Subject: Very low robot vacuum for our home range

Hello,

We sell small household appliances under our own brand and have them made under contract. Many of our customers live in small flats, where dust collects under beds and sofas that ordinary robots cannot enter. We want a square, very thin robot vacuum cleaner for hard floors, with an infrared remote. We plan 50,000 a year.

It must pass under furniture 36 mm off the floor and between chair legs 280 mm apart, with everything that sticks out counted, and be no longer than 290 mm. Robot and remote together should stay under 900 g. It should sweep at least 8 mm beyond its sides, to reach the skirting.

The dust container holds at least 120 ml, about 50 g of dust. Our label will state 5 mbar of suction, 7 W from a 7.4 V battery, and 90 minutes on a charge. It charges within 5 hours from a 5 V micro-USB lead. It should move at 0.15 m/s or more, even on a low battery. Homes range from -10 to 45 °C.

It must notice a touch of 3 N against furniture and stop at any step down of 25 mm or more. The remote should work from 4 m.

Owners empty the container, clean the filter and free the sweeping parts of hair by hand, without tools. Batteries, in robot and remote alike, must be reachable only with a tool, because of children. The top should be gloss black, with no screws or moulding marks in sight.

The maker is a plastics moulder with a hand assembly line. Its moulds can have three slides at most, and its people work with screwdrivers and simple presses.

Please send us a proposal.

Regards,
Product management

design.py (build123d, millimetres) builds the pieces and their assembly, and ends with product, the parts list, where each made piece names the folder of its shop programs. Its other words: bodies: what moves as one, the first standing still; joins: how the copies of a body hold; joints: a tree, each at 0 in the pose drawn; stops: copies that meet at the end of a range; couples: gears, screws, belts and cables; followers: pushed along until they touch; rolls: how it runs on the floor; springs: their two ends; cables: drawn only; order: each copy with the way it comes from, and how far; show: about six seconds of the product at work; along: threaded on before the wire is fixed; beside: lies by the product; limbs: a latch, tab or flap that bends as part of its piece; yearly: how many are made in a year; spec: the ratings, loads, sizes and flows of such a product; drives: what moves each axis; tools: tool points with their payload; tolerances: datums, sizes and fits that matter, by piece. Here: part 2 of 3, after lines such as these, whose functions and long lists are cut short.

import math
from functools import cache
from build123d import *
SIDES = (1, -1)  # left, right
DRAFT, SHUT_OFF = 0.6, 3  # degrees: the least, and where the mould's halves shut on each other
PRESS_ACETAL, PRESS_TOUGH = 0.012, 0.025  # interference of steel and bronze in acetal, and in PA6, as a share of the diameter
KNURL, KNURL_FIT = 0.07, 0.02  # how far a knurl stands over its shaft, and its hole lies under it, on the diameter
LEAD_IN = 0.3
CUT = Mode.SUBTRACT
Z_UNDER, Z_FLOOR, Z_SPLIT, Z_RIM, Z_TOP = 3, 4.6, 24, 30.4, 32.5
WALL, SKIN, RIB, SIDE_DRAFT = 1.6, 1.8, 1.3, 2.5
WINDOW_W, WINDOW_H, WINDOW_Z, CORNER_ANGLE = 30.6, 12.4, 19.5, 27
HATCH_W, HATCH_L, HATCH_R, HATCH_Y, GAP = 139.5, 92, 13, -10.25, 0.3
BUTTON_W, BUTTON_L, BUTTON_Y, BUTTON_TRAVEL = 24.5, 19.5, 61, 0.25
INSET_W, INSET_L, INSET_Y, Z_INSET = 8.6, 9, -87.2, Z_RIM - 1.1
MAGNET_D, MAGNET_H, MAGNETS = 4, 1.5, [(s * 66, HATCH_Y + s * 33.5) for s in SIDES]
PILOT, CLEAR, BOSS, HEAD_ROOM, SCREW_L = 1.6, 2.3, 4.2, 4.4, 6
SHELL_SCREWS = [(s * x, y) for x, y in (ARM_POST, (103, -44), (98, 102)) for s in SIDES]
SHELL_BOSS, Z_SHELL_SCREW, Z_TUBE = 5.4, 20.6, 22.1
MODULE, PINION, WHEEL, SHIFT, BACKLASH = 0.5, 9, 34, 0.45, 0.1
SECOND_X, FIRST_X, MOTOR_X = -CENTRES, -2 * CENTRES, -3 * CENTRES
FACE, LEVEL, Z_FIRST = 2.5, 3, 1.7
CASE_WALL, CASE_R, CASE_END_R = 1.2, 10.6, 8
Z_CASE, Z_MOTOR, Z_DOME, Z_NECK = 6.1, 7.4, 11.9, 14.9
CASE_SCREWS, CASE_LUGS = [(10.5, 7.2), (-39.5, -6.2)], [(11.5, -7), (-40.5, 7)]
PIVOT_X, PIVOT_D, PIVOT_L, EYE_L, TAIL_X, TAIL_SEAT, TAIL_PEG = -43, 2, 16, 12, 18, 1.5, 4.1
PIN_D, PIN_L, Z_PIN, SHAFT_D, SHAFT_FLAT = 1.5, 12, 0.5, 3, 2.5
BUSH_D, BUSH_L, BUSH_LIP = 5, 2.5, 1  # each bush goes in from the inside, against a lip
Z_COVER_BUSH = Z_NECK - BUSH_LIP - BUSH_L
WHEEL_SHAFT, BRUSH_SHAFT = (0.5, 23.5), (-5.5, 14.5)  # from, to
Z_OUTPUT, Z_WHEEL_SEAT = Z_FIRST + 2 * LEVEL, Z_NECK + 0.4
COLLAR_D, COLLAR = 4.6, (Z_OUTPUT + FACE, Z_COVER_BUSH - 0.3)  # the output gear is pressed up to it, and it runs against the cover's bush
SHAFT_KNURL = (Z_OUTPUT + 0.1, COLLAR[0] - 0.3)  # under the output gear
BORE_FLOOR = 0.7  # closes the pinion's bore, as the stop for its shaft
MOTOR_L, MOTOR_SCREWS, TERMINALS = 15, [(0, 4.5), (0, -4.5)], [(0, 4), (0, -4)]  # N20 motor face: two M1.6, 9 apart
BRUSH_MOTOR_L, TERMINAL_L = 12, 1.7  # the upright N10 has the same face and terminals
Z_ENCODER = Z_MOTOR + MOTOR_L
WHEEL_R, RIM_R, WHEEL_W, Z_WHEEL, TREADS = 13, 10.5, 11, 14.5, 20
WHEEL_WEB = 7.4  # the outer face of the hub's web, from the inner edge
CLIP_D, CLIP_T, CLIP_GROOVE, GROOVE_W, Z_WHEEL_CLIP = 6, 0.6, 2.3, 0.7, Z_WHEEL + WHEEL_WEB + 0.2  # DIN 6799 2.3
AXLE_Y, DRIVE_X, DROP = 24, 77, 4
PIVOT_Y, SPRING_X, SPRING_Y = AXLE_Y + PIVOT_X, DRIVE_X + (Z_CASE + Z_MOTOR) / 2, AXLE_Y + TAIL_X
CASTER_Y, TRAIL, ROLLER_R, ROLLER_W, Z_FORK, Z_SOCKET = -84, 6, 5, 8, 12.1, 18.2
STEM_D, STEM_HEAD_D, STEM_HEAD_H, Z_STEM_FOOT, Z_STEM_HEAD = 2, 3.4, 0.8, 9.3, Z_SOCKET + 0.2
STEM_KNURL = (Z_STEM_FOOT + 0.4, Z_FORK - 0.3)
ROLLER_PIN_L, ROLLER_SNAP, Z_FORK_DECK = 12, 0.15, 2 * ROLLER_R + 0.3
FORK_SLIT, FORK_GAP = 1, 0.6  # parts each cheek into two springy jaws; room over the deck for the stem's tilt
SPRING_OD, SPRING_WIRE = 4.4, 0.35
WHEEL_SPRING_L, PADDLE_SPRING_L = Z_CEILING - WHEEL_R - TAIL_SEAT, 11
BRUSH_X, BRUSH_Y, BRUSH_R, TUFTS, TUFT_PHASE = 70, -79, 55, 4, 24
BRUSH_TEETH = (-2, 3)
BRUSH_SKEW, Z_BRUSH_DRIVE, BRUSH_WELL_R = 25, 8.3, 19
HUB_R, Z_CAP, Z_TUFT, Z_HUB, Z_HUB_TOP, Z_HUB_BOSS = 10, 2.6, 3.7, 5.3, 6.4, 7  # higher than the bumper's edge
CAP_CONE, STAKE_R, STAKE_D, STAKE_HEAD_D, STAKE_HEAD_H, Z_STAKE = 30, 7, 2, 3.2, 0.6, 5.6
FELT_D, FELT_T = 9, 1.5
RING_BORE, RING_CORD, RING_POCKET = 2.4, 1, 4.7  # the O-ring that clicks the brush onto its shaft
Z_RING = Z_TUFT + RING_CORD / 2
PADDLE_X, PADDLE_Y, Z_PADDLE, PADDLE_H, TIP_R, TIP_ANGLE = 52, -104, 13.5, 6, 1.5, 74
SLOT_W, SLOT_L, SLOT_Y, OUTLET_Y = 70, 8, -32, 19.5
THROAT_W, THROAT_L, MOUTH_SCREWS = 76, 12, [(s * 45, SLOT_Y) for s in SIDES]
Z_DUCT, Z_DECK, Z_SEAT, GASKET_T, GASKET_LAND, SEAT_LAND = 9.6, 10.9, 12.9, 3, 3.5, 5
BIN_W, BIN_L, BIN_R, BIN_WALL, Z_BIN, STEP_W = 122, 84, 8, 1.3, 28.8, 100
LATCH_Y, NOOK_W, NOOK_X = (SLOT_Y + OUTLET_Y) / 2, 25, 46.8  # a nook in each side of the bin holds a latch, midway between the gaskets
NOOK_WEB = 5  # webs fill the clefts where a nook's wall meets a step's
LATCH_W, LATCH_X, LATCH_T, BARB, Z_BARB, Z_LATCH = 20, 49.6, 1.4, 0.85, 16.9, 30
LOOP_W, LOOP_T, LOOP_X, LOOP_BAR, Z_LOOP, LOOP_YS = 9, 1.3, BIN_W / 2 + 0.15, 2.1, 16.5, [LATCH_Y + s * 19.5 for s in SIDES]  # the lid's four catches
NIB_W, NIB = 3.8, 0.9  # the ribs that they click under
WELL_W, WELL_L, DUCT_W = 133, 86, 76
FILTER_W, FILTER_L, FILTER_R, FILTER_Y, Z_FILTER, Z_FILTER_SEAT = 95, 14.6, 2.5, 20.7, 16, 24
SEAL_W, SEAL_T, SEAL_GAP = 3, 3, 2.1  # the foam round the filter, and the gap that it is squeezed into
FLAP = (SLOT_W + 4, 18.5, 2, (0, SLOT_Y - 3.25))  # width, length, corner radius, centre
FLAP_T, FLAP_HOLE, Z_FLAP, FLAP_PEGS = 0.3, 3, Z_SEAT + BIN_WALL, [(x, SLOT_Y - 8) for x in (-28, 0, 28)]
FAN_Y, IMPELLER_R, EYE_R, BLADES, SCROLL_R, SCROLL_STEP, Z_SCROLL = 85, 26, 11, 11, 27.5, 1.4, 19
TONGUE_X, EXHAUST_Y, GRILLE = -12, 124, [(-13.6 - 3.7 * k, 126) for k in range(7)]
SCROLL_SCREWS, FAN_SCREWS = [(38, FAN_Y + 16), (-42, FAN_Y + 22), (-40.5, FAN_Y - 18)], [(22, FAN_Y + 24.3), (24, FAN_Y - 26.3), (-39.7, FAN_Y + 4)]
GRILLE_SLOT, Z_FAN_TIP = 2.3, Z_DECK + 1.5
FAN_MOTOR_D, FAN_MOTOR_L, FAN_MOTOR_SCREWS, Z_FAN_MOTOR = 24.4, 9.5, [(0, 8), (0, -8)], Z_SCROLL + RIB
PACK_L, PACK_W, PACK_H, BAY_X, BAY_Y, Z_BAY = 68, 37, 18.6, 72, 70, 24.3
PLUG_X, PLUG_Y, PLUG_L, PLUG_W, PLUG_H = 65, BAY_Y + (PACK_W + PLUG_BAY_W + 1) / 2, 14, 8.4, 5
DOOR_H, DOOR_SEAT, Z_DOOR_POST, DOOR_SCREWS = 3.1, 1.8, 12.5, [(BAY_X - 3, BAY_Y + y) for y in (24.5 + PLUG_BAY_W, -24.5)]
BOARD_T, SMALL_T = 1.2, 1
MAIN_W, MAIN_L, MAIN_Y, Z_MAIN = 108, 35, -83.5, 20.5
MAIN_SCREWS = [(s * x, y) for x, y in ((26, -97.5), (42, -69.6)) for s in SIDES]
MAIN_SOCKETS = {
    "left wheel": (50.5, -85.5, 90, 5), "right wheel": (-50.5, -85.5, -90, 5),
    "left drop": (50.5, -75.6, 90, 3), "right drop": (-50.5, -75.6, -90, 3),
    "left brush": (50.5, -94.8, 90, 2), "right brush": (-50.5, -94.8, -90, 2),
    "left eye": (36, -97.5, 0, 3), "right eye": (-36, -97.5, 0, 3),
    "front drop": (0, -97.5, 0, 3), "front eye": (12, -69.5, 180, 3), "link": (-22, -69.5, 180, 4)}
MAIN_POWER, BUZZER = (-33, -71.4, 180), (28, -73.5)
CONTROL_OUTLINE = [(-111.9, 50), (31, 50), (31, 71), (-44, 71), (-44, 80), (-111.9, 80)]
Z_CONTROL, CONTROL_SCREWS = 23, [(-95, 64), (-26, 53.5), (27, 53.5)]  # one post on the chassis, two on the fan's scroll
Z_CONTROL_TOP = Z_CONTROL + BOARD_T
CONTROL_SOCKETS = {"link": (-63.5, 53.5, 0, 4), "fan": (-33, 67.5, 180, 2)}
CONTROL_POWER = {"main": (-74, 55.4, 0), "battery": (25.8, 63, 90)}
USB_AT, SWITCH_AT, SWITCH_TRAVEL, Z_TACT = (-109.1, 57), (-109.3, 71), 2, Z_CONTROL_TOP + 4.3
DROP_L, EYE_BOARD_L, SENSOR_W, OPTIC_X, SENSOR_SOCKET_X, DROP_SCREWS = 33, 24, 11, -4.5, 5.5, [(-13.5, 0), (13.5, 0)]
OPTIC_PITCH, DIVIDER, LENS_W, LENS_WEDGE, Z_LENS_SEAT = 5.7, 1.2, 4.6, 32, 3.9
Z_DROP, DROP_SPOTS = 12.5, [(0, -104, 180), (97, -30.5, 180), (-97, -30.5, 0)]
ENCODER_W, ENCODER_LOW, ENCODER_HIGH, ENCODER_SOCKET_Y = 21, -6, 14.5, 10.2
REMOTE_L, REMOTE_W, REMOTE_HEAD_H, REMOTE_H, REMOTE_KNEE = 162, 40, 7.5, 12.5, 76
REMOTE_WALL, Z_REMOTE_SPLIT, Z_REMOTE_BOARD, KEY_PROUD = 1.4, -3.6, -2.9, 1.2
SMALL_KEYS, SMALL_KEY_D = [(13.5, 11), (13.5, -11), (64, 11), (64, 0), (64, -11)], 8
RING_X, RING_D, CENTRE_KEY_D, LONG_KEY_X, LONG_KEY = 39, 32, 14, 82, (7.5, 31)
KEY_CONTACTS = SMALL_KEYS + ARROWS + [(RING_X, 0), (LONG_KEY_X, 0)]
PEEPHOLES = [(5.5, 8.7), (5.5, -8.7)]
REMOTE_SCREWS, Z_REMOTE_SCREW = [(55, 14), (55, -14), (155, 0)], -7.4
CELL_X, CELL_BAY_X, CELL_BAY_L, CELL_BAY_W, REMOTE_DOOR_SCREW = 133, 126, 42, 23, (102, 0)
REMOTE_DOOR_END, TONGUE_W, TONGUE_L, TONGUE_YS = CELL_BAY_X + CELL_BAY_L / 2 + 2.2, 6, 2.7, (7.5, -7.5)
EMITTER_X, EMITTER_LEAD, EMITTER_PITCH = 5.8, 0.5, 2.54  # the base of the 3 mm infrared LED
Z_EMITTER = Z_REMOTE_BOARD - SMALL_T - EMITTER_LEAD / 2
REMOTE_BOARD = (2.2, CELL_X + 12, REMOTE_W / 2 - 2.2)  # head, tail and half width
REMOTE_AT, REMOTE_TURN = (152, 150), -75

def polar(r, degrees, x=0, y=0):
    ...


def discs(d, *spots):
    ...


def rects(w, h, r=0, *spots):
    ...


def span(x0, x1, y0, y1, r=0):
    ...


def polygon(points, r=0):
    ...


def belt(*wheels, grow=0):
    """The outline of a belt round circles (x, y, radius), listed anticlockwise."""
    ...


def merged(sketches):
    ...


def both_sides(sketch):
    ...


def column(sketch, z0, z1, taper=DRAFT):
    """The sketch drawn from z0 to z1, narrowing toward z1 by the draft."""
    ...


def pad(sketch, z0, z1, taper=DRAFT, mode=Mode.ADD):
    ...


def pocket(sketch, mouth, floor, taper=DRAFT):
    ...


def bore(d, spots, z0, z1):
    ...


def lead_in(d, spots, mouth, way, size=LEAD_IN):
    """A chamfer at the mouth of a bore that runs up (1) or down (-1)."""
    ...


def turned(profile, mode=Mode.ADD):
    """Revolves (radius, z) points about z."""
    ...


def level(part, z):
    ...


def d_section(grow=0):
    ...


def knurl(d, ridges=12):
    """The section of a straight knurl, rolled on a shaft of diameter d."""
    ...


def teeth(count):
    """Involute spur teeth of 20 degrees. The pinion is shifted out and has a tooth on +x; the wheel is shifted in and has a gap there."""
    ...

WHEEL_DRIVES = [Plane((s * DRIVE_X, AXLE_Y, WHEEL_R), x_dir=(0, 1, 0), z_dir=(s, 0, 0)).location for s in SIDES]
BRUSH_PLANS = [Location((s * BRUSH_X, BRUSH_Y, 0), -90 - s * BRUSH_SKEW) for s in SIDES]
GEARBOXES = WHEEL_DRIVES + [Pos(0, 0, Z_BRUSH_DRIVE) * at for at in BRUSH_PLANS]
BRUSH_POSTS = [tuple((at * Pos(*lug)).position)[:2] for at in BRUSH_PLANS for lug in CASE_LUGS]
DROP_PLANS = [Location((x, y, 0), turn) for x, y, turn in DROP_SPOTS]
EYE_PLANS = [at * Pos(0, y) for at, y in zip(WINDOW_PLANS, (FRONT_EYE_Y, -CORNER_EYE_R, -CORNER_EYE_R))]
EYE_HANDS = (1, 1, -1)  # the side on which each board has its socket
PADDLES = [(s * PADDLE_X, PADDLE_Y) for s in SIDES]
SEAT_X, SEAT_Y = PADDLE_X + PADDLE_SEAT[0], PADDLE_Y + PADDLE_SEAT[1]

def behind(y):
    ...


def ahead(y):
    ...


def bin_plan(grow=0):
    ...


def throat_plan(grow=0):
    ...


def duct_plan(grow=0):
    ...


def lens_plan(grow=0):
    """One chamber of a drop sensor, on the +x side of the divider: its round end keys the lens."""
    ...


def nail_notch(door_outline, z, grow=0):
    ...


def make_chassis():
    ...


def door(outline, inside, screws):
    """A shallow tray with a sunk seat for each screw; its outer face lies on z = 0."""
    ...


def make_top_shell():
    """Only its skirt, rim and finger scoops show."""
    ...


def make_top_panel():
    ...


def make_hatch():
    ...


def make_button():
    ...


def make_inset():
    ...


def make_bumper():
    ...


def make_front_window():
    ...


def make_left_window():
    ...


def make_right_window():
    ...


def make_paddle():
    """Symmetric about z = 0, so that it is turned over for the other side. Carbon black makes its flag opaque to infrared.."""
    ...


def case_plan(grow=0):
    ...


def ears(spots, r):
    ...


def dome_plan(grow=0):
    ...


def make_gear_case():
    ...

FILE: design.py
def make_gear_cover():
    pins, inside = [(FIRST_X, 0), (SECOND_X, 0)], Z_DOME - CASE_WALL
    tail = [belt((CASE_R - 3, 0, 5), (TAIL_X - 4, 0, TAIL_SEAT + 0.5)), span(CASE_R, TAIL_X + 2.1, -TAIL_SEAT, TAIL_SEAT), rects(2.8, 2 * TAIL_PEG, 0.6, (TAIL_X, 0))]
    with BuildPart() as cover:
        pad(merged([case_plan(), *ears(CASE_SCREWS, 2.2), *ears(CASE_LUGS, 2.3), *tail]), Z_CASE, Z_MOTOR, 1)
        pad(dome_plan(-0.05), Z_MOTOR, Z_DOME, 1)
        spigot = discs(2 * (CASE_END_R - CASE_WALL - 0.08), (MOTOR_X, 0)) - discs(2 * (CASE_END_R - 2 * CASE_WALL), (MOTOR_X, 0))
        pad(spigot & span(PIVOT_X, MOTOR_X - 2.6, -CASE_R, CASE_R), Z_CASE, Z_CASE - 0.9, 8)  # with the two pins it sets the cover on the case
        pad(discs(4, *pins), Z_DOME, Z_PIN + PIN_L + 1.2, 0)
        pad(discs(BUSH_D + 3.6), Z_DOME, Z_COVER_BUSH + CASE_WALL, 0)
        pad(discs(BUSH_D + 3), Z_DOME, Z_NECK, 0)
        pocket(dome_plan(-CASE_WALL), Z_CASE, inside, 1)
        pad(discs(3.8, pins[0]), inside, Z_OUTPUT, 0)
        bore(PIN_D + 0.08, pins, Z_CASE, Z_PIN + PIN_L + 0.2)
        for pin, mouth in zip(pins, (Z_OUTPUT, inside)):
            lead_in(PIN_D + 0.08, [pin], mouth, 1)
        bore(SHAFT_D + 0.4, [(0, 0)], Z_CASE, Z_NECK)
        bore(BUSH_D + 1.2, [(0, 0)], Z_CASE, Z_COVER_BUSH)
        bore(BUSH_D * (1 - PRESS_ACETAL), [(0, 0)], Z_COVER_BUSH, Z_COVER_BUSH + BUSH_L)
        lead_in(BUSH_D, [(0, 0)], Z_COVER_BUSH, 1, 0.2)
        bore(CLEAR, CASE_SCREWS + CASE_LUGS, Z_CASE, Z_MOTOR)
        bore(4.1, [(MOTOR_X, 0)], Z_CASE, Z_MOTOR)
        bore(1.8, [(MOTOR_X + x, y) for x, y in MOTOR_SCREWS], Z_CASE, Z_MOTOR)
    return cover.part


def make_pinion():
    with BuildPart() as gear:
        extrude(teeth(PINION), LEVEL)
        bore(1 - KNURL_FIT, [(0, 0)], BORE_FLOOR, LEVEL)
        lead_in(1, [(0, 0)], LEVEL, -1)
    return gear.part


def make_cluster_gear():
    with BuildPart() as gear:
        extrude(teeth(WHEEL), FACE)
        extrude(teeth(PINION), 2 * LEVEL - 0.2)
        pocket(discs(12.4) - discs(7), FACE, FACE - 1, 3)
        bore(PIN_D + 0.2, [(0, 0)], 0, 2 * LEVEL)
    return gear.part


def make_output_gear():
    with BuildPart() as gear:
        extrude(teeth(WHEEL), FACE)
        pocket(discs(12.4) - discs(7), FACE, FACE - 1, 3)
        bore(SHAFT_D * (1 - PRESS_TOUGH), [(0, 0)], 0, LEVEL)
        lead_in(SHAFT_D, [(0, 0)], FACE, -1, 0.2)
    return gear.part


# Output shafts: ends; from where to where the flat runs; middle, width and diameter of the groove
SHAFTS = {"wheel": (WHEEL_SHAFT, (Z_WHEEL_SEAT, WHEEL_SHAFT[1]), (Z_WHEEL_CLIP + CLIP_T / 2, GROOVE_W, CLIP_GROOVE)),
          "brush": (BRUSH_SHAFT, (BRUSH_SHAFT[0], Z_HUB_BOSS - Z_BRUSH_DRIVE), (Z_RING - Z_BRUSH_DRIVE, RING_CORD, RING_BORE))}


def shaft_profile(foot, top):
    r, rim, (under, over) = SHAFT_D / 2, COLLAR_D / 2, COLLAR
    return [(0, foot), (r - LEAD_IN, foot), (r, foot + LEAD_IN), (r, under - 0.15), (r + 0.15, under), (rim, under), (rim, over),
            (r + 0.15, over), (r, over + 0.15), (r, top - LEAD_IN), (r - LEAD_IN, top), (0, top)]


def output_shaft(ends, flat, groove):
    """Round in both bushes and the felt, knurled under the gear, and flatted only under the hub, which stops at the flat's end."""
    z, width, d = groove
    with BuildPart() as shaft:
        turned(shaft_profile(*ends))
        pad(knurl(SHAFT_D, 18), *SHAFT_KNURL, 0)
        pocket(discs(2 * SHAFT_D) - d_section(), *flat, 0)
        pocket(discs(2 * SHAFT_D) - discs(d), z - width / 2, z + width / 2, 0)
    return shaft.part


def make_wheel_shaft():
    return output_shaft(*SHAFTS["wheel"])


def make_brush_shaft():
    return output_shaft(*SHAFTS["brush"])


# ---------------------------------------------------------------- wheels, caster, brushes

def make_wheel_hub():
    """The rim overhangs the gearbox's neck."""
    web = WHEEL_WEB - 1.5
    with BuildPart() as hub:
        pad(discs(2 * RIM_R), 0, WHEEL_W, 0.5)
        pocket(discs(2 * RIM_R - 2.8), 0, web)
        pocket(discs(2 * RIM_R - 3), WHEEL_W, WHEEL_WEB, 1)
        pad(discs(6.2), web, Z_WHEEL_SEAT - Z_WHEEL)
        pad(merged(Rot(0, 0, 60 * k) * span(2.6, RIM_R - 1, -0.55, 0.55) for k in range(6)), web, 2, 0.5)
        pocket(d_section(-SHAFT_D * PRESS_TOUGH), 0, WHEEL_WEB, 0)
        pocket(d_section(0.4), Z_WHEEL_SEAT - Z_WHEEL, Z_WHEEL_SEAT - Z_WHEEL + 0.6, 25)  # lead-in
    return hub.part


def make_tyre():
    """Two rows of lugs, half a pitch apart.."""
    middle = WHEEL_W / 2
    with BuildPart() as tyre:
        for s in SIDES:
            pad(discs(2 * WHEEL_R), middle, middle + s * (middle - 0.6), 2)
            grooves = merged(Rot(0, 0, (k + s / 4) * 360 / TREADS) * rects(1.8, 1.4, 0, (WHEEL_R, 0)) for k in range(TREADS))
            pocket(grooves, middle + s * middle, middle + s * 0.3, 1)
        pocket(discs(2 * RIM_R), 0, WHEEL_W, 0.5)
    return tyre.part


def make_caster_fork():
    """Open in front and behind."""
    r, throat, foot = PIVOT_D / 2 + 0.03, PIVOT_D / 2 - ROLLER_SNAP, Z_UNDER - 0.2
    with BuildPart() as fork:
        pad(discs(22.6), Z_FORK_DECK, Z_FORK - FORK_GAP, 0)
        pad(discs(STEM_D + 1.6), Z_FORK - FORK_GAP, Z_FORK, 0)  # a small thrust face, so that it swivels lightly
        pad(discs(STEM_D + 2), Z_FORK_DECK, Z_STEM_FOOT - 0.8)
        pad(both_sides(span(ROLLER_W / 2 + 0.2, ROLLER_PIN_L / 2 + 1.1, TRAIL - 3, TRAIL + 3, 0.8)), Z_FORK_DECK, foot)
        mouth = polygon([(TRAIL + s * w, z) for s in SIDES for w, z in ((throat, ROLLER_R), (throat, ROLLER_R - r), (r + 0.3, foot - 0.1))[::s]])
        extrude(Plane.YZ * (discs(2 * r, (TRAIL, ROLLER_R)) + mouth), ROLLER_PIN_L / 2 + 0.1, both=True, mode=CUT)
        slit = belt((TRAIL, foot - FORK_SLIT, FORK_SLIT / 2 + 0.1), (TRAIL, Z_FORK_DECK - FORK_SLIT / 2 - 0.1, FORK_SLIT / 2))
        extrude(Plane.YZ * slit, ROLLER_PIN_L, both=True, mode=CUT)
        bore(STEM_D - KNURL_FIT, [(0, 0)], Z_STEM_FOOT, Z_FORK)
        lead_in(STEM_D, [(0, 0)], Z_FORK, -1, 0.15)
    return fork.part


def stem_profile():
    r, head, top = STEM_D / 2, STEM_HEAD_D / 2, Z_STEM_HEAD + STEM_HEAD_H
    return [(0, Z_STEM_FOOT), (r - 0.2, Z_STEM_FOOT), (r, Z_STEM_FOOT + 0.3), (r, Z_STEM_HEAD - 0.2), (r + 0.2, Z_STEM_HEAD), (head, Z_STEM_HEAD), (head, top - 0.2), (head - 0.2, top), (0, top)]


def make_caster_stem():
    """Goes down through the socket, and is pressed into the fork until it bottoms.."""
    with BuildPart() as stem:
        turned(stem_profile())
        pad(knurl(STEM_D), *STEM_KNURL, 0)
    return stem.part


def make_caster_roller():
    with BuildPart() as roller:
        with BuildSketch(Plane.XZ):
            with BuildLine():
                crown = ThreePointArc((ROLLER_R - 0.5, -ROLLER_W / 2), (ROLLER_R, 0), (ROLLER_R - 0.5, ROLLER_W / 2))
                Polyline(crown @ 1, (PIVOT_D / 2 + 0.1, ROLLER_W / 2), (PIVOT_D / 2 + 0.1, -ROLLER_W / 2), crown @ 0)
            make_face()
        revolve(axis=Axis.Z)
        for s in SIDES:
            pocket(discs(7) - discs(4.4), s * ROLLER_W / 2, s * 1, 1)
    return roller.part


def round_hub(sketch):
    return merged(Rot(0, 0, TUFT_PHASE + k * 360 / TUFTS) * sketch for k in range(TUFTS))


def stakes(d):
    return Rot(0, 0, 45) * round_hub(discs(d, (STAKE_R, 0)))


def make_brush_hub():
    """Four pockets take the tufts' heads, and one the O-ring."""
    with BuildPart() as hub:
        pad(discs(2 * HUB_R), Z_TUFT, Z_HUB_TOP, 1)
        pad(discs(6.6), Z_HUB_TOP, Z_HUB_BOSS, 0)
        pocket(round_hub(span(5.4, 8.2, -2.5, 2.5) + span(8, HUB_R + 1, -1.6, 1.6)), Z_TUFT, Z_HUB, 0)
        pocket(stakes(STAKE_D + 0.15), Z_TUFT, Z_STAKE, 0)
        pocket(stakes(STAKE_HEAD_D + 0.4), Z_HUB_TOP, Z_STAKE, 0)
        pocket(d_section(0.1), Z_TUFT, Z_HUB_BOSS, 0)
        pocket(d_section(0.5), Z_HUB_BOSS, Z_HUB_BOSS - 0.4, 30)  # lead-in
        bore(RING_POCKET, [(0, 0)], Z_TUFT, Z_TUFT + RING_CORD + 0.1)
    return hub.part


def cap_form(staked):
    """A coned skid that shuts the tufts and the O-ring in."""
    land = Z_TUFT - 0.4
    with BuildPart() as cap:
        turned([(0, Z_CAP), (HUB_R - (land - Z_CAP) / math.tan(math.radians(CAP_CONE)), Z_CAP), (HUB_R, land), (HUB_R, Z_TUFT), (0, Z_TUFT)])
        pad(stakes(STAKE_D), Z_TUFT, Z_STAKE + (0 if staked else STAKE_HEAD_H * (STAKE_HEAD_D / STAKE_D) ** 2), 0)
        if staked:
            pad(stakes(STAKE_HEAD_D), Z_STAKE, Z_STAKE + STAKE_HEAD_H, 0)
        bore(SHAFT_D + 0.1, [(0, 0)], Z_CAP, Z_TUFT)
    return cap.part


def make_brush_cap():
    return cap_form(True)


def make_tuft():
    with BuildPart() as tuft:
        pad(span(5.5, 8.1, -2.4, 2.4) + span(8, HUB_R + 1.5, -1.5, 1.5), Z_TUFT, Z_HUB, 0)
        for k in range(-4, 5):
            end, lift = BRUSH_R - HUB_R - 1.5 * (k % 3), 0.8 * (k % 2)
            strand = polygon([(0.5, Z_TUFT + 0.1), (9, 1.5), (17, 0.7), (end, 0.02 + lift), (end, 0.75 + lift), (17, 1.7 + 0.1 * (k % 2)), (9, 2.6 + 0.1 * (k % 2)), (0.5, Z_HUB - 0.1)])
            extrude(Location((HUB_R, 0.27 * k, 0), 1.5 * k) * (Plane.XZ * strand), 0.37, both=True)
    return tuft.part


def make_felt_washer():
    with BuildPart() as felt:
        pad(discs(FELT_D) - discs(SHAFT_D), 0, FELT_T, 0)
    return felt.part


# ---------------------------------------------------------------- air path

def slot_plan(y):
    return rects(SLOT_W, SLOT_L, 2.5, (0, y))


def make_strip():
    """Lines the floor's throat; its blade gathers dust behind the slot."""
    with BuildPart() as strip:
        pad(throat_plan(2.6) - throat_plan(), Z_FLOOR, Z_FLOOR + 1, 0)
        pad(throat_plan(1) - throat_plan(), Z_FLOOR, Z_UNDER, 0)
        pad((throat_plan(1) - throat_plan()) & behind(SLOT_Y + 1.5), Z_UNDER, 0.6, 2)
    return strip.part


def make_mouth():
    with BuildPart() as mouth:
        pad(rects(STEP_W - 3, SLOT_L + 2 * SEAT_LAND + 1, 4, (0, SLOT_Y)), Z_DUCT, Z_DECK, 0)
        pad(throat_plan(1.6) - throat_plan(), Z_DUCT, Z_FLOOR + 0.85)
        pad(discs(BOSS + 0.2, *MOUTH_SCREWS), Z_DUCT, Z_UNDER + DOOR_SEAT + 1.4)
        pocket(slot_plan(SLOT_Y), Z_DUCT, Z_DECK, 0)
        bore(PILOT, MOUTH_SCREWS, Z_FLOOR, Z_DECK)
    return mouth.part


def make_gasket():
    with BuildPart() as gasket:
        pad(rects(SLOT_W + 2 * GASKET_LAND, SLOT_L + 2 * GASKET_LAND, 2.5 + GASKET_LAND) - slot_plan(0), 0, GASKET_T, 0)
    return gasket.part


def bin_steps(grow=0):
    """The two hollows under the bin, over the mouth and over the fan's duct."""
    return rects(STEP_W + 2 * grow, 21 + 2 * grow, 3 + grow, (0, SLOT_Y)) + span(-STEP_W / 2 - grow, STEP_W / 2 + grow, OUTLET_Y - 10.5 - grow, 50, 3 + grow)


def bin_form():
    return column(bin_plan(), Z_BIN, Z_FLOOR, 1)


def filter_plan(grow=0):
    return rects(FILTER_W + 2 * grow, FILTER_L + 2 * grow, FILTER_R + grow, (0, FILTER_Y))


def latch_profile():
    """A spring leaf in the bin's nook. Its barb has a lead-in below and is square above; thumb and finger pinch the two leaves free, and lift the bin by them."""
    x, out, foot = LATCH_X, LATCH_X + LATCH_T, Z_FLOOR + BIN_WALL
    return polygon([(NOOK_X - 1, Z_FLOOR), (out - 0.1, Z_FLOOR), (out, Z_BARB - 4), (out + BARB, Z_BARB - 0.5), (out + BARB, Z_BARB), (out, Z_BARB), (out - 0.15, Z_LATCH), (x + 0.1, Z_LATCH),
                    (x - 0.15, foot), (NOOK_X + 0.35, foot), (NOOK_X + 0.05, Z_BIN), (NOOK_X - 1, Z_BIN)])


def nib_profile():
    """A rib down the bin's side, with a ramp of 45 degrees at its end, under which a loop of the lid clicks."""
    x, z = BIN_W / 2 + NIB, Z_LOOP + BIN_W / 2 + NIB - LOOP_X - 0.15
    return polygon([(BIN_W / 2 - 0.7, Z_BIN), (BIN_W / 2 - 0.7, z - NIB - 0.55), (x - 0.15, z), (x, Z_BIN)])


def make_bin():
    roof, seat = Z_SEAT + BIN_WALL, SEAL_GAP + WALL
    with BuildPart() as box:
        add(bin_form())
        for leaf in both_sides(Plane.XZ.offset(-LATCH_Y) * latch_profile()).faces():
            add(tapered_leaf(leaf))
        for y in LOOP_YS:
            ribs = extrude(both_sides(Plane.XZ.offset(-y) * nib_profile()), NIB_W, both=True, mode=Mode.PRIVATE)
            add(ribs & column(rects(2 * BIN_W, NIB_W, 0, (0, y)), Z_BIN, Z_FLOOR, 1))
        pocket(bin_plan(-BIN_WALL), Z_BIN, Z_FLOOR + BIN_WALL, 1)
        within = column(bin_plan(-0.5), Z_BIN, Z_FLOOR, 1)
        webs = both_sides(rects(NOOK_WEB, NOOK_WEB, 0, *((NOOK_X + 1, LATCH_Y + s * (NOOK_W / 2 + BIN_WALL)) for s in SIDES)))
        add(column(bin_steps(BIN_WALL) + webs, Z_FLOOR, roof, 1) & within)
        pocket(bin_steps(), Z_FLOOR, Z_SEAT, 1)
        # The filter's seat, against the rear wall
        add(column(span(-FILTER_W / 2 - seat, FILTER_W / 2 + seat, FILTER_Y - FILTER_L / 2 - seat, 50, FILTER_R + seat), roof - 0.3, Z_FILTER_SEAT) & within)
        pocket(filter_plan(SEAL_GAP), Z_FILTER_SEAT, roof)
        pocket(filter_plan(SEAL_GAP + 0.5) & ahead(FILTER_Y + FILTER_L / 2 + SEAL_GAP), Z_FILTER_SEAT, Z_FILTER_SEAT - 1, 30)  # lead-in
        pocket(slot_plan(SLOT_Y) + slot_plan(OUTLET_Y), Z_SEAT, roof, 0)
        pad(discs(FLAP_HOLE - 0.2, *FLAP_PEGS), roof, roof + 2, 0)
    return box.part


def tapered_leaf(face):
    """A latch leaf, LATCH_W wide at its tip, with draft on both edges."""
    leaf = Solid.extrude(face.face().moved(Pos(0, -LATCH_W, 0)), (0, 2 * LATCH_W, 0))
    return leaf & column(rects(2 * BIN_W, LATCH_W, 0, (0, LATCH_Y)), Z_LATCH, Z_UNDER, SHUT_OFF)


def loop_eyes():
    """The openings of the lid's four loops."""
    return column(both_sides(rects(4.6, NIB_W + 2, 0, *((LOOP_X + 1.4, y) for y in LOOP_YS))), Z_BIN + BIN_WALL, Z_LOOP, SHUT_OFF)


def make_bin_lid():
    """Its nooks lie off centre, so that it goes on one way only."""
    tip = Z_LOOP - LOOP_BAR
    with BuildPart() as lid:
        loops = both_sides(rects(LOOP_T, LOOP_W, 0, *((LOOP_X + LOOP_T / 2, y) for y in LOOP_YS)))
        ears = both_sides(rects(2 * LOOP_T, LOOP_W, 0, *((LOOP_X, y) for y in LOOP_YS)))
        thumb_tab = rects(14, 6, 1.5, (0, HATCH_Y - BIN_L / 2))
        pad(merged([bin_plan(), ears, thumb_tab]), Z_BIN, Z_BIN + BIN_WALL, 1)
        pad(bin_plan(-BIN_WALL - 0.1) - bin_plan(-2 * BIN_WALL - 0.1), Z_BIN, Z_BIN - 2.8, 1.5)
        pad(loops, Z_BIN, tip, 0.5)
        add(loop_eyes(), mode=CUT)
        ramp = polygon([(LOOP_X - 0.1, tip - 0.2), (LOOP_X + NIB, tip - 0.2), (LOOP_X - 0.1, Z_LOOP - 0.2)])
        extrude(both_sides(Plane.XZ * ramp), BIN_L, both=True, mode=CUT)  # lead-ins
        pad(rects(RIB, FILTER_L + 2, 0, *((s * (FILTER_W / 2 + 0.2), FILTER_Y + 1) for s in SIDES)), Z_BIN, Z_FILTER_SEAT + 1.3)  # press the filter home
    return lid.part


def make_flap():
    with BuildPart() as flap:
        pad(rects(*FLAP), Z_FLAP, Z_FLAP + FLAP_T, 0)
        bore(FLAP_HOLE, FLAP_PEGS, Z_FLAP, Z_FLAP + FLAP_T)
    return flap.part


def make_filter_frame():
    """The tab pulls it out of its seat, and lets it in one way only."""
    with BuildPart() as frame:
        pad(filter_plan(), Z_FILTER_SEAT, Z_FILTER)
        tab = rects(20, 20, 3, (0, FILTER_Y - FILTER_L / 2))
        pad((filter_plan(SEAL_GAP + 1.1) + tab) & ahead(FILTER_Y + FILTER_L / 2 + SEAL_GAP - 0.1), Z_FILTER_SEAT, Z_FILTER_SEAT + 1.1, 0)
        pocket(filter_plan(-1.1), Z_FILTER_SEAT + 1.1, Z_FILTER + 1)
        pocket(rects(FILTER_W / 4 - 2.4, FILTER_L - 5, 1, *((k * (FILTER_W - 3) / 8, FILTER_Y) for k in (-3, -1, 1, 3))), Z_FILTER, Z_FILTER + 1, 0)
    return frame.part


def make_filter_seal():
    """Stuck under the frame's flange; squeezed sideways in the seat, it stops dust and holds the filter with about 5 N."""
    with BuildPart() as seal:
        pad(filter_plan(SEAL_W) - filter_plan(), Z_FILTER_SEAT, Z_FILTER_SEAT - SEAL_T, 0)
    return seal.part


def make_filter():
    """A bought pack of pleated nonwoven."""
    pleats, half = 18, FILTER_W / 2 - 2
    fold = [(-half + half * k / pleats, Z_FILTER + 1 + 5.6 * (k % 2)) for k in range(2 * pleats + 1)]
    with BuildPart() as pack:
        extrude(Plane.XZ.offset(-FILTER_Y) * polygon(fold + [(x, z + 1.4) for x, z in fold[::-1]]), FILTER_L / 2 - 1.3, both=True)
    return pack.part


def make_screen():
    with BuildPart() as mesh:
        openings = rects(3.2, 3.2, 0, *((4 * i, FILTER_Y + 4 * j) for i in range(-11, 12) for j in (-1, 0, 1)))
        pad(rects(FILTER_W - 1.2, FILTER_L + 2, 1, (0, FILTER_Y)) - openings, 0, 0.3, 0)
    return mesh.part


def scroll_plan(grow=0, mouth=EXHAUST_Y):
    """Four arcs of growing radius, clockwise from the tongue, and the straight outlet."""
    e, r = SCROLL_STEP, SCROLL_R + grow
    tongue = math.degrees(math.acos((TONGUE_X + grow - e) / r))
    arcs = [(e, e, r, tongue, 90), (e, -e, r + 2 * e, 90, 0), (-e, -e, r + 4 * e, 0, -90), (-e, e, r + 6 * e, -90, -180)]
    with BuildSketch() as sketch:
        with BuildLine():
            made = [ThreePointArc(*(polar(radius, a, x, FAN_Y + y) for a in (a0, (a0 + a1) / 2, a1))) for x, y, radius, a0, a1 in arcs]
            start, end = made[0] @ 0, made[-1] @ 1
            Polyline(end, (end.X, mouth), (start.X, mouth), start)
        make_face()
    return sketch.sketch


def fan_ears(spots):
    return [belt((x, y, 2.3), (0.8 * x, FAN_Y + 0.8 * (y - FAN_Y), 2.3)) for x, y in spots]


def make_fan_scroll():
    with BuildPart() as scroll:
        deck = merged([scroll_plan(1.4), duct_plan(2.2), rects(SLOT_W + 2 * SEAT_LAND + 0.6, SLOT_L + 2 * SEAT_LAND + 0.6, 4, (0, OUTLET_Y)), *fan_ears(SCROLL_SCREWS + FAN_SCREWS)])
        pad(deck, Z_DUCT, Z_DECK, 0)
        pad(scroll_plan(1.4) - scroll_plan(0, EXHAUST_Y + 1), Z_DECK, Z_SCROLL, 1)
        pad(duct_plan(-0.15) - duct_plan(-1.25), Z_DUCT, Z_DUCT - 0.8, 8)  # spigot in the chassis' duct
        pad(discs(4.5, *FAN_SCREWS), Z_DECK, Z_SCROLL, 1)
        pad(discs(BOSS + 0.3, *CONTROL_SCREWS[1:]), Z_DECK, Z_CONTROL)
        bore(PILOT, CONTROL_SCREWS[1:], Z_CONTROL, Z_CONTROL - SCREW_L - 0.5)
        pocket(discs(2.2, *CONTROL_SCREWS[1:]), Z_DUCT, Z_CONTROL - SCREW_L - 0.5 - RIB, 1)
        pad(rects(DUCT_W + 4, WALL, 0, (0, HATCH_Y + (WELL_L + WALL) / 2)), Z_DECK, Z_SPLIT - 0.2)  # closes the bin well
        pocket(slot_plan(OUTLET_Y) + discs(2 * EYE_R, (0, FAN_Y)), Z_DUCT, Z_DECK, 0)
        bore(CLEAR, SCROLL_SCREWS, Z_DUCT, Z_DECK)
        bore(PILOT, FAN_SCREWS, Z_SCROLL, Z_DECK + 1)
    return scroll.part


def make_fan_cover():
    with BuildPart() as cover:
        pad(merged([scroll_plan(1.4), *fan_ears(FAN_SCREWS)]), Z_SCROLL, Z_FAN_MOTOR, 0)
        pad(scroll_plan(-0.15, EXHAUST_Y + 1) - scroll_plan(-1.15, EXHAUST_Y + 2) & ahead(FAN_Y + 12), Z_SCROLL, Z_SCROLL - 1, 0)  # spigot
        bore(CLEAR, FAN_SCREWS, Z_SCROLL, Z_FAN_MOTOR)
        bore(6.3, [(0, FAN_Y)], Z_SCROLL, Z_FAN_MOTOR)
        bore(1.8, [(x, FAN_Y + y) for x, y in FAN_MOTOR_SCREWS], Z_SCROLL, Z_FAN_MOTOR)
    return cover.part


def make_impeller():
    """Backward-curved blades under a disc; it turns clockwise from above."""
    top, under = Z_SCROLL - 1.7, Z_SCROLL - 2.8
    with BuildSketch() as blades:
        with BuildLine(mode=Mode.PRIVATE):
            camber = ThreePointArc(polar(EYE_R, 0), polar(18, 32), polar(IMPELLER_R - 0.7, 55))
        with PolarLocations(0, BLADES):
            SlotArc(camber, 1.1)
    with BuildPart() as impeller:
        pad(discs(2 * IMPELLER_R), under, top, 0)
        pad(blades.sketch + discs(5.4), under, Z_DECK + 0.6, 1)
        bore(2 - KNURL_FIT, [(0, 0)], Z_FAN_TIP, top)  # blind: the shaft's tip sets the gaps above and below
        lead_in(2, [(0, 0)], top, -1)
    return impeller.part


# ---------------------------------------------------------------- boards and lenses

def bare_board(outline, thickness, holes=(), d=2.2):
    with BuildPart() as board:
        extrude(outline, thickness, dir=(0, 0, 1))
        if holes:
            bore(d, holes, 0, thickness)
    return board.part


def make_main_board():
    return bare_board(rects(MAIN_W, MAIN_L, 2, (0, MAIN_Y)), BOARD_T, MAIN_SCREWS)


def make_control_board():
    return bare_board(polygon(CONTROL_OUTLINE, 1), BOARD_T, CONTROL_SCREWS)


def make_drop_board():
    return bare_board(rects(DROP_L, SENSOR_W, 1), SMALL_T, DROP_SCREWS)


def make_obstacle_board():
    return bare_board(rects(EYE_BOARD_L, SENSOR_W, 1), SMALL_T)


def make_encoder_board():
    with BuildPart() as board:
        extrude(span(-ENCODER_W / 2, ENCODER_W / 2, ENCODER_LOW, ENCODER_HIGH, 1), SMALL_T)
        bore(4.2, [(0, 0)], 0, SMALL_T)
        bore(1, TERMINALS, 0, SMALL_T)
    return board.part


def make_drop_lens():
    """One for the emitter and one for the receiver. Each is a wedge that bends its beam 19 degrees toward the other."""
    inner, outer = DIVIDER / 2, (OPTIC_PITCH + LENS_W) / 2
    with BuildPart() as lens:
        pad(lens_plan(-0.5), Z_LENS_SEAT, Z_UNDER + 0.1, 0)
        pad(lens_plan(-0.08) & span(inner + 0.5, 2 * outer, -LENS_W, LENS_W), Z_LENS_SEAT, Z_LENS_SEAT + outer - inner, 1)  # set back from the divider, for its gate mark
        split(bisect_by=Plane((outer, 0, Z_LENS_SEAT + 0.45)).rotated((0, LENS_WEDGE, 0)), keep=Keep.BOTTOM)
    return lens.part


# ---------------------------------------------------------------- remote

def remote_plan(inset=0):
    return span(inset, REMOTE_L - inset, -REMOTE_W / 2 + inset, REMOTE_W / 2 - inset, max(3.5 - inset, 1))


def key_plan(grow=0):
    w, h = LONG_KEY
    long_key = belt((LONG_KEY_X, (w - h) / 2, w / 2), (LONG_KEY_X, (h - w) / 2, w / 2), grow=grow)
    return merged([discs(SMALL_KEY_D + 2 * grow, *SMALL_KEYS), discs(RING_D + 2 * grow, (RING_X, 0)), long_key])


def emitter_notch():
    return span(-5, EMITTER_X + 0.6, -2.5, 2.5, 1)


def beam_opening(side):
    """The upper (1) or lower (-1) half of the opening round the emitter's lens."""
    slot = belt((0, Z_EMITTER, 1.7), (0, Z_EMITTER - 3 * side, 1.9))
    return Solid.extrude((Plane.YZ.offset(-1) * slot).face(), (EMITTER_X, 0, 0))


def make_remote_top():
    with BuildPart() as top:
        pad(remote_plan(), Z_REMOTE_SPLIT, 0, 2)
        fillet(level(top, 0), 2.2)
        pocket(remote_plan(REMOTE_WALL + 0.1), Z_REMOTE_SPLIT, -REMOTE_WALL, 2)
        pocket(key_plan(0.2) + discs(1.6, *PEEPHOLES), 0, -REMOTE_WALL, 0)
        add(beam_opening(1), mode=CUT)
        pad(discs(BOSS, *REMOTE_SCREWS), -REMOTE_WALL, Z_REMOTE_SCREW + RIB)
        bore(PILOT, REMOTE_SCREWS, Z_REMOTE_SCREW, -0.9)
        pad(rects(1, 30, 0, (100, 0), (140, 0)), -REMOTE_WALL, Z_REMOTE_BOARD, 0)
    return top.part

def remote_form(inset=0):
    """The lower half of the remote: thin at the head, deep over the cell."""
    side = polygon([(-5, 1), (-5, -REMOTE_HEAD_H + inset + 0.3), (REMOTE_KNEE, -REMOTE_H + inset), (REMOTE_L + 5, -REMOTE_H + inset), (REMOTE_L + 5, 1)])
    with BuildPart() as form:
        pad(remote_plan(inset), Z_REMOTE_SPLIT, -REMOTE_H - 1, 3)
        extrude(Plane.XZ * side, REMOTE_W, both=True, mode=Mode.INTERSECT)
        under = form.faces().filter_by(lambda f: f.normal_at().Z < -0.9)
        fillet(under.edges().filter_by(lambda e: abs(e.center().X - REMOTE_KNEE) > 1), 2.2 - inset)
    return form.part


def remote_door_plan(grow=0):
    return span(REMOTE_DOOR_SCREW[0] - 4 - grow, REMOTE_DOOR_END + grow, -14 - grow, 14 + grow, 3 + grow)


def door_tongues(grow=0):
    return rects(TONGUE_L + 1 + 2 * grow, TONGUE_W + 2 * grow, 0, *((REMOTE_DOOR_END + (TONGUE_L - 1) / 2, y) for y in TONGUE_YS))


def remote_hollows(grow=0):
    return [column(remote_door_plan(0.2 + grow), -REMOTE_H, -REMOTE_H + DOOR_H + grow),
            nail_notch(remote_door_plan(), -REMOTE_H, grow),
            column(discs(HEAD_ROOM + 2 * grow, REMOTE_DOOR_SCREW), -REMOTE_H, -REMOTE_H + DOOR_H + 0.5 + grow),  # for the washer that keeps the screw in the door
            column(discs(HEAD_ROOM + 2 * grow, *REMOTE_SCREWS), -REMOTE_H, Z_REMOTE_SCREW + grow)]


def make_remote_bottom():
    under_board = Z_REMOTE_BOARD - SMALL_T
    with BuildPart() as bottom:
        add(remote_form())
        add(remote_form(REMOTE_WALL), mode=CUT)
        for dome in remote_hollows(RIB):
            add(dome & remote_form(0.5))
        add(column(rects(1.1, REMOTE_W, 0, *((x, 0) for x in (14, 27, 39, 50, 64, 82))), -REMOTE_H, under_board, 0.5) & remote_form(0.5))
        pad(discs(BOSS + 0.6, REMOTE_DOOR_SCREW), -REMOTE_H + DOOR_H + RIB, under_board)
        for hollow in remote_hollows():
            add(hollow, mode=CUT)
        pocket(rects(CELL_BAY_L, CELL_BAY_W, 2, (CELL_BAY_X, 0)), -REMOTE_H, under_board, 0)
        pocket(door_tongues(0.5) + Pos(-3, 0) * door_tongues(0.5), -REMOTE_H + DOOR_H + RIB, -REMOTE_H + REMOTE_WALL, 3)
        add(beam_opening(-1), mode=CUT)
        bore(CLEAR, REMOTE_SCREWS, -REMOTE_H, Z_REMOTE_SPLIT)
        bore(PILOT, [REMOTE_DOOR_SCREW], -REMOTE_H, under_board)
    return bottom.part


def make_remote_door():
    """Child-safe: two tongues hold the end over the cell, and a captive screw the other.."""
    with BuildPart() as cover:
        door(remote_door_plan(), span(REMOTE_DOOR_SCREW[0] + 3.5, REMOTE_DOOR_END - 1.7, -CELL_BAY_W / 2 - 1, CELL_BAY_W / 2 + 1, 2), [REMOTE_DOOR_SCREW])
        pad(door_tongues(), REMOTE_WALL + 0.05, REMOTE_WALL + 1.25, 1)
        pad(rects(1.3, 8, 0, (CELL_X - 10.8, 0)), RIB, REMOTE_H - 5, 1)  # keeps the cell in its holder
    return cover.part


def make_remote_keypad():
    with BuildPart() as keypad:
        pad((remote_plan(REMOTE_WALL + 0.4) & span(0, LONG_KEY_X + 8, -50, 50)) - emitter_notch(), Z_REMOTE_BOARD, -REMOTE_WALL, 0)
        pad(key_plan(), -REMOTE_WALL, KEY_PROUD, 1)
        fillet(level(keypad, KEY_PROUD), 0.5)
        pocket(discs(CENTRE_KEY_D + 1.2, (RING_X, 0)) - discs(CENTRE_KEY_D, (RING_X, 0)), KEY_PROUD, 0, 3)
        pocket(key_plan(0.8), Z_REMOTE_BOARD, -REMOTE_WALL - 0.6, 0)  # leaves a thin web round each key
        pad(discs(4, *KEY_CONTACTS), -REMOTE_WALL - 0.6, Z_REMOTE_BOARD + 0.4, 0)
        bore(BOSS + 0.2, REMOTE_SCREWS[:2], Z_REMOTE_BOARD, 0)
    return keypad.part


def make_remote_board():
    head, tail, half = REMOTE_BOARD
    return bare_board(span(head, tail, -half, half, 2) - emitter_notch(), SMALL_T, REMOTE_SCREWS[:2], BOSS + 0.3)


# ---------------------------------------------------------------- bought parts

def make_screw(d, length, head_d, head_h, pointed=True):
    point = 0.8 * d if pointed else 0.2
    with BuildPart() as screw:
        turned([(0, -length), (0.2 if pointed else d / 2 - 0.2, -length), (d / 2, point - length), (d / 2, 0), (head_d / 2, 0), (head_d / 2, 0.55 * head_h), (0.33 * head_d, head_h), (0, head_h)])
        pocket(rects(d, d / 4) + rects(d / 4, d), head_h, 0.4 * head_h, 0)
    return screw.part


def make_round(d, length, hole=0, edge=0):
    """Pins, washers, bushes, magnets, and coil springs as fitted."""
    with BuildPart() as piece:
        pad(discs(d), 0, length, 0)
        if hole:
            bore(hole, [(0, 0)], 0, length)
        if edge:
            chamfer(piece.edges().filter_by(GeomType.CIRCLE), edge)
    return piece.part


def make_wheel_spring():
    return make_round(SPRING_OD, WHEEL_SPRING_L, SPRING_OD - 2 * SPRING_WIRE)


def make_paddle_spring():
    return make_round(SPRING_OD, PADDLE_SPRING_L, SPRING_OD - 2 * SPRING_WIRE)


def make_clip():
    """DIN 6799 E-clip, open toward +x."""
    with BuildPart() as clip:
        pad(discs(CLIP_D) - discs(CLIP_GROOVE) - span(0, CLIP_D, -0.97, 0.97), 0, CLIP_T, 0)
    return clip.part


def make_ring():
    with BuildPart() as ring:
        Torus((RING_BORE + RING_CORD) / 2, RING_CORD / 2)
    return ring.part


def make_motor(length):
    """N20 or N10 frame, its face on z = 0 and its body above."""
    with BuildPart() as motor:
        pad(discs(12) & rects(10, 12), 0, length, 0)
        pad(discs(4), -0.7, length + 0.9, 0)
        pad(discs(0.9, *TERMINALS), length, length + TERMINAL_L, 0)
        bore(1.06, [(0, 0)], -1, length + 1)
        bore(8.1, [(0, 0)], 2.9, length - 2.9)
        bore(1.6, MOTOR_SCREWS, 0, 2.4)
    return motor.part


def make_rotor(length, tail):
    pinion = Z_FIRST - 0.2 - Z_MOTOR
    with BuildPart() as rotor:
        pad(knurl(1), pinion + BORE_FLOOR, pinion + LEVEL, 0)
        pad(discs(1), pinion + LEVEL, length + tail, 0)
        pad(discs(7.6), 3, length - 3, 0)
    return rotor.part


def make_fan_motor():
    with BuildPart() as motor:
        pad(discs(FAN_MOTOR_D), 0, FAN_MOTOR_L, 0)
        pad(discs(6.2), 0, -1.2, 0)
        bore(2.06, [(0, 0)], -2, FAN_MOTOR_L)  # open behind, where an anvil backs the shaft while the impeller is pressed on
        bore(18.6, [(0, 0)], 2.7, FAN_MOTOR_L - 1.5)
        bore(1.6, FAN_MOTOR_SCREWS, 0, 2.4)
    return motor.part


def make_fan_rotor():
    tip = Z_FAN_TIP - Z_FAN_MOTOR
    with BuildPart() as rotor:
        pad(knurl(2), tip, tip + 4.8, 0)
        pad(discs(2), tip + 4.8, FAN_MOTOR_L - 0.9, 0)
        pad(discs(18), 2.8, FAN_MOTOR_L - 1.6, 0)
    return rotor.part


def make_battery():
    with BuildPart() as pack:
        extrude(Plane.YZ * rects(PACK_W, PACK_H, PACK_H / 2 - 0.1, (0, PACK_H / 2)), PACK_L / 2, both=True)
    return pack.part


def make_socket(poles):
    """JST GH side entry with its plug; the mouth faces -y."""
    with BuildPart() as socket:
        pad(span(-1.6 - 0.625 * poles, 1.6 + 0.625 * poles, -2.45, 1.6), 0, 4.25, 0)
        pad(span(-0.6 - 0.625 * poles, 0.6 + 0.625 * poles, -5.5, -2.45), 0.6, 3.6, 0)
    return socket.part


def make_top_socket(poles):
    """JST GH top entry with its plug."""
    with BuildPart() as socket:
        pad(span(-1.6 - 0.625 * poles, 1.6 + 0.625 * poles, -1.75, 2.5), 0, 4.05, 0)
        pad(span(-0.6 - 0.625 * poles, 0.6 + 0.625 * poles, -1.1, 1.9), 4.05, 7.3, 0)
    return socket.part


def make_power_socket(poles):
    """JST PH side entry with its plug."""
    with BuildPart() as socket:
        pad(span(-1.95 - poles, 1.95 + poles, -4.4, 1.6), 0, 5.5, 0)
        pad(span(-0.9 - poles, 0.9 + poles, -6.6, -4.4), 0.5, 5, 0)
    return socket.part


def make_battery_connector():
    """Molex 51005 and 51006, mated, along x."""
    with BuildPart() as pair:
        pad(span(-PLUG_L / 2 + 3, PLUG_L / 2, -PLUG_W / 2, PLUG_W / 2), 0, PLUG_H, 0)
        pad(span(-PLUG_L / 2, 0, -PLUG_W / 2 + 0.7, PLUG_W / 2 - 0.7), 0.7, PLUG_H - 0.7, 0)
    return pair.part


def make_emitter():
    """3 mm LED, shining along +z, with its leads cropped."""
    with BuildPart() as led:
        pad(discs(3), 0, 5.2, 0)
        fillet(level(led, 5.2), 1.4)
        pad(discs(3.8), 0, 1, 0)
        pad(rects(EMITTER_LEAD, EMITTER_LEAD, 0, *((0, s * EMITTER_PITCH / 2) for s in SIDES)), 0, -5, 0)
    return led.part


def make_usb_socket():
    """Micro-USB B receptacle: mouth 6.9 x 1.85."""
    with BuildPart() as socket:
        extrude(Plane.XZ.offset(-1) * rects(7.5, 2.5, 0.6, (0, 1.25)), 5.6)
        extrude(Plane.XZ.offset(4.6) * (rects(6.9, 1.85, 0.4, (0, 1.25)) - rects(5, 0.6, 0, (0, 1.5))), -3.5, mode=CUT)
    return socket.part


def make_switch():
    with BuildPart() as case:
        pad(rects(9, 3.6), 0, 3.5, 0)
        pocket(rects(4.1 + SWITCH_TRAVEL, 2.1) + span(-0.8 - SWITCH_TRAVEL / 2, 0.8 + SWITCH_TRAVEL / 2, -2, 0), 0.95, 2.55, 0)
    return case.part


def make_switch_slider():
    with BuildPart() as slider:
        pad(rects(4, 2) + span(-0.75, 0.75, -5.8, 0), 1, 2.5, 0)
    return slider.part


def make_tact_switch():
    with BuildPart() as case:
        pad(rects(6, 6), 0, 3.5, 0)
        bore(3.6, [(0, 0)], 1, 3.5)
        bore(4.7, [(0, 0)], 2 - BUTTON_TRAVEL, 2.8)
    return case.part


def make_tact_plunger():
    with BuildPart() as plunger:
        turned([(0, 2), (2.3, 2), (2.3, 2.8), (1.75, 2.8), (1.75, Z_TACT - Z_CONTROL_TOP), (0, Z_TACT - Z_CONTROL_TOP)])
    return plunger.part


def make_gate():
    """ITR9608 slotted optical switch, hanging from z = 0."""
    with BuildPart() as gate:
        pad(rects(6, 13), 0, -10.8, 0)
        pocket(rects(7, 5), -10.8, -2.5, 0)
    return gate.part


def make_cell_holder():
    """Keystone 3034 clip for a CR2032, hanging from z = 0: its leaf presses the cell's minus face on the board's pad."""
    t, deep = 0.25, -3.9
    with BuildPart() as holder:
        pad(span(-7, 7.65, -10.4, 10.4), deep, deep + t, 0)
        pad(rects(5, t, 0, *((0, s * (10.4 - t / 2)) for s in SIDES)) + rects(t, 2.6, 0, *((7.65 - t / 2, s * 8.1) for s in SIDES)), deep, -t, 0)
        pad(rects(5, 1.4, 0, *((0, s * 10.85) for s in SIDES)), -t, 0, 0)
        leaf = [(-6, deep), (0, -3.3), (3, -3.3)]
        extrude(Plane.XZ * polygon(leaf + [(x, z + t) for x, z in leaf[::-1]]), 2, both=True)
    return holder.part


# ---------------------------------------------------------------- assembly

OVER = Rot(180, 0, 0)
BRUSH_TURNS = [Rot(0, 0, n * 360 / WHEEL) for n in BRUSH_TEETH]
OUTPUTS = WHEEL_DRIVES + [box * turn for box, turn in zip(GEARBOXES[2:], BRUSH_TURNS)]
BRUSHES = [at * turn for at, turn in zip(BRUSH_PLANS, BRUSH_TURNS)]
MOTORS = [box * Pos(MOTOR_X, 0, Z_MOTOR) for box in GEARBOXES]
ENCODERS = [Plane((s * (DRIVE_X + Z_ENCODER + SMALL_T), AXLE_Y + MOTOR_X, WHEEL_R), x_dir=(0, -s, 0), z_dir=(-s, 0, 0)).location for s in SIDES]
DROP_BOARDS = [at * Pos(-OPTIC_X, 0, Z_DROP) for at in DROP_PLANS]
EYE_BOARDS = [at * Plane((-hand * OPTIC_X, 0, WINDOW_Z), x_dir=(hand, 0, 0), z_dir=(0, 1, 0)).location for at, hand in zip(EYE_PLANS, EYE_HANDS)]
SENSOR_SOCKETS = [at * Pos(SENSOR_SOCKET_X, 0, SMALL_T) for at in DROP_BOARDS + EYE_BOARDS]
ENCODER_SOCKETS = [at * Pos(0, ENCODER_SOCKET_Y, SMALL_T) for at in ENCODERS]
ON_MAIN = {name: Location((x, y, Z_MAIN + BOARD_T), turn) for name, (x, y, turn, *_) in {**MAIN_SOCKETS, "power": MAIN_POWER}.items()}
ON_CONTROL = {name: Location((x, y, Z_CONTROL_TOP), turn) for name, (x, y, turn, *_) in {**CONTROL_SOCKETS, **CONTROL_POWER}.items()}
SWITCH = Location((*SWITCH_AT, Z_CONTROL_TOP), -90)
REMOTE = Location((*REMOTE_AT, REMOTE_H), REMOTE_TURN)
Z_PADDLE_TOP, Z_PACK, WASHER_T = Z_PADDLE + PADDLE_H / 2 + 0.2, Z_UNDER + RIB, 0.3

if __name__ == "__main__":
    screw, shell_screw, motor_screw = make_screw(2, SCREW_L, 3.8, 1.66), make_screw(2.6, 8, 4.9, 2.16), make_screw(1.6, 3, 3.2, 1.3, False)
    case, cover, pinion, cluster, output = make_gear_case(), make_gear_cover(), make_pinion(), make_cluster_gear(), make_output_gear()
    bush, gear_pin, clip, ring = make_round(BUSH_D, BUSH_L, SHAFT_D + 0.04, 0.2), make_round(PIN_D, PIN_L, 0, 0.15), make_clip(), make_ring()
    wheel_shaft, brush_shaft = make_wheel_shaft(), make_brush_shaft()
    wheel_motor, wheel_rotor, brush_motor, brush_rotor = make_motor(MOTOR_L), make_rotor(MOTOR_L, 4), make_motor(BRUSH_MOTOR_L), make_rotor(BRUSH_MOTOR_L, 0.5)
    hub, tyre, encoder, disc, pivot = make_wheel_hub(), make_tyre(), make_encoder_board(), make_round(14, 2, 0.98), make_round(PIVOT_D, PIVOT_L, 0, 0.2)
    brush_hub, brush_cap, tuft, felt = make_brush_hub(), make_brush_cap(), make_tuft(), make_felt_washer()
    paddle, paddle_spring, wheel_spring, washer = make_paddle(), make_paddle_spring(), make_wheel_spring(), make_round(5, WASHER_T, 2.2)
    gasket, magnet, gate = make_gasket(), make_round(MAGNET_D, MAGNET_H, 0, 0.15), make_gate()
    lens, drop_board, eye_board = make_drop_lens(), make_drop_board(), make_obstacle_board()
    socket, top_socket, power_socket = {n: make_socket(n) for n in (2, 3, 4, 5)}, {n: make_top_socket(n) for n in (3, 5)}, make_power_socket(2)
    assembly = Compound(children=[
        Location() * make_chassis(),  # Chassis-1
        Location() * make_top_shell(),  # Top shell-1
        *[Pos(x, y, Z_SHELL_SCREW) * OVER * shell_screw for x, y in SHELL_SCREWS],  # Shell screw
        Location() * make_top_panel(),  # Top panel-1
        Location() * make_hatch(),  # Hatch-1
        *[Pos(x, y, Z_RIM - down) * magnet for down in (MAGNET_H, 2 * MAGNET_H + 0.2) for x, y in MAGNETS],  # Magnet
        Pos(0, BUTTON_Y) * make_button(),  # Button-1
        Pos(0, INSET_Y) * make_inset(),  # Receiver window-1
        Location() * make_bumper(),  # Bumper-1
        Location() * make_front_window(),  # Front window-1
        Location() * make_left_window(),  # Left window-1
        Location() * make_right_window(),  # Right window-1
        *[Pos(x, y, Z_PADDLE) * Rot(0, 180 * (x < 0), 0) * paddle for x, y in PADDLES],  # Paddle
        *[Pos(s * SEAT_X, SEAT_Y, Z_PADDLE) * Rot(-90, 0, 0) * paddle_spring for s in SIDES],  # Paddle spring
        *[Pos(x, y, Z_PADDLE_TOP) * washer for x, y in PADDLES],  # Washer
        *[Pos(x, y, Z_PADDLE_TOP + WASHER_T) * screw for x, y in PADDLES],  # Pivot screw
        *[box * case for box in GEARBOXES],  # Gear case
        *[box * cover for box in GEARBOXES],  # Gear cover
        *[box * Pos(x, y, Z_MOTOR) * screw for box in GEARBOXES for x, y in CASE_SCREWS],  # Case screw
        *[box * Pos(0, 0, z) * bush for box in GEARBOXES for z in (BUSH_LIP, Z_COVER_BUSH)],  # Bush
        *[box * Pos(x, 0, Z_PIN) * gear_pin for box in GEARBOXES for x in (FIRST_X, SECOND_X)],  # Gear pin
        *[box * Pos(MOTOR_X, 0, Z_FIRST - 0.2) * pinion for box in GEARBOXES],  # Pinion
        *[box * Pos(x, 0, z) * cluster for box in GEARBOXES for x, z in ((FIRST_X, Z_FIRST), (SECOND_X, Z_FIRST + LEVEL))],  # Cluster gear
        *[at * Pos(0, 0, Z_OUTPUT) * output for at in OUTPUTS],  # Output gear
        *[at * wheel_shaft for at in OUTPUTS[:2]],  # Wheel shaft
        *[at * brush_shaft for at in OUTPUTS[2:]],  # Brush shaft
        *[at * Pos(0, 0, Z_WHEEL_CLIP) * clip for at in WHEEL_DRIVES],  # Wheel clip
        *[at * wheel_motor for at in MOTORS[:2]],  # Wheel motor
        *[at * wheel_rotor for at in MOTORS[:2]],  # Wheel motor rotor
        *[at * brush_motor for at in MOTORS[2:]],  # Brush motor
        *[at * brush_rotor for at in MOTORS[2:]],  # Brush motor rotor
        *[at * Pos(x, y, Z_CASE - Z_MOTOR) * OVER * motor_screw for at in MOTORS for x, y in MOTOR_SCREWS],  # Nylon patch screw
        *[at * Pos(0, 0, Z_WHEEL) * hub for at in WHEEL_DRIVES],  # Wheel hub
        *[at * Pos(0, 0, Z_WHEEL) * tyre for at in WHEEL_DRIVES],  # Tyre
        *[at * encoder for at in ENCODERS],  # Encoder board
        *[at * Pos(0, 0, MOTOR_L + 2) * disc for at in MOTORS[:2]],  # Encoder disc
        *[at * top_socket[5] for at in ENCODER_SOCKETS],  # Encoder socket
        *[at * Pos(PIVOT_X, 0, (EYE_L - PIVOT_L) / 2) * pivot for at in WHEEL_DRIVES],  # Pivot pin
        *[Pos(s * SPRING_X, SPRING_Y, WHEEL_R + TAIL_SEAT) * wheel_spring for s in SIDES],  # Wheel spring
        *[Pos(x, y, Z_BRUSH_DRIVE + Z_MOTOR) * screw for x, y in BRUSH_POSTS],  # Brush drive screw
        *[at * Pos(0, 0, Z_BRUSH_DRIVE - FELT_T) * felt for at in BRUSH_PLANS],  # Felt washer
        *[at * brush_hub for at in BRUSHES],  # Brush hub
        *[at * brush_cap for at in BRUSHES],  # Brush cap
        *[at * Pos(0, 0, Z_RING) * ring for at in BRUSHES],  # Brush detent ring
        *[at * Rot(0, 0, TUFT_PHASE + k * 360 / TUFTS) * tuft for at in BRUSHES for k in range(TUFTS)],  # Bristle tuft
        Pos(0, CASTER_Y) * make_caster_fork(),  # Caster fork-1
        Pos(0, CASTER_Y + TRAIL, ROLLER_R) * Rot(0, 90, 0) * make_caster_roller(),  # Caster roller-1
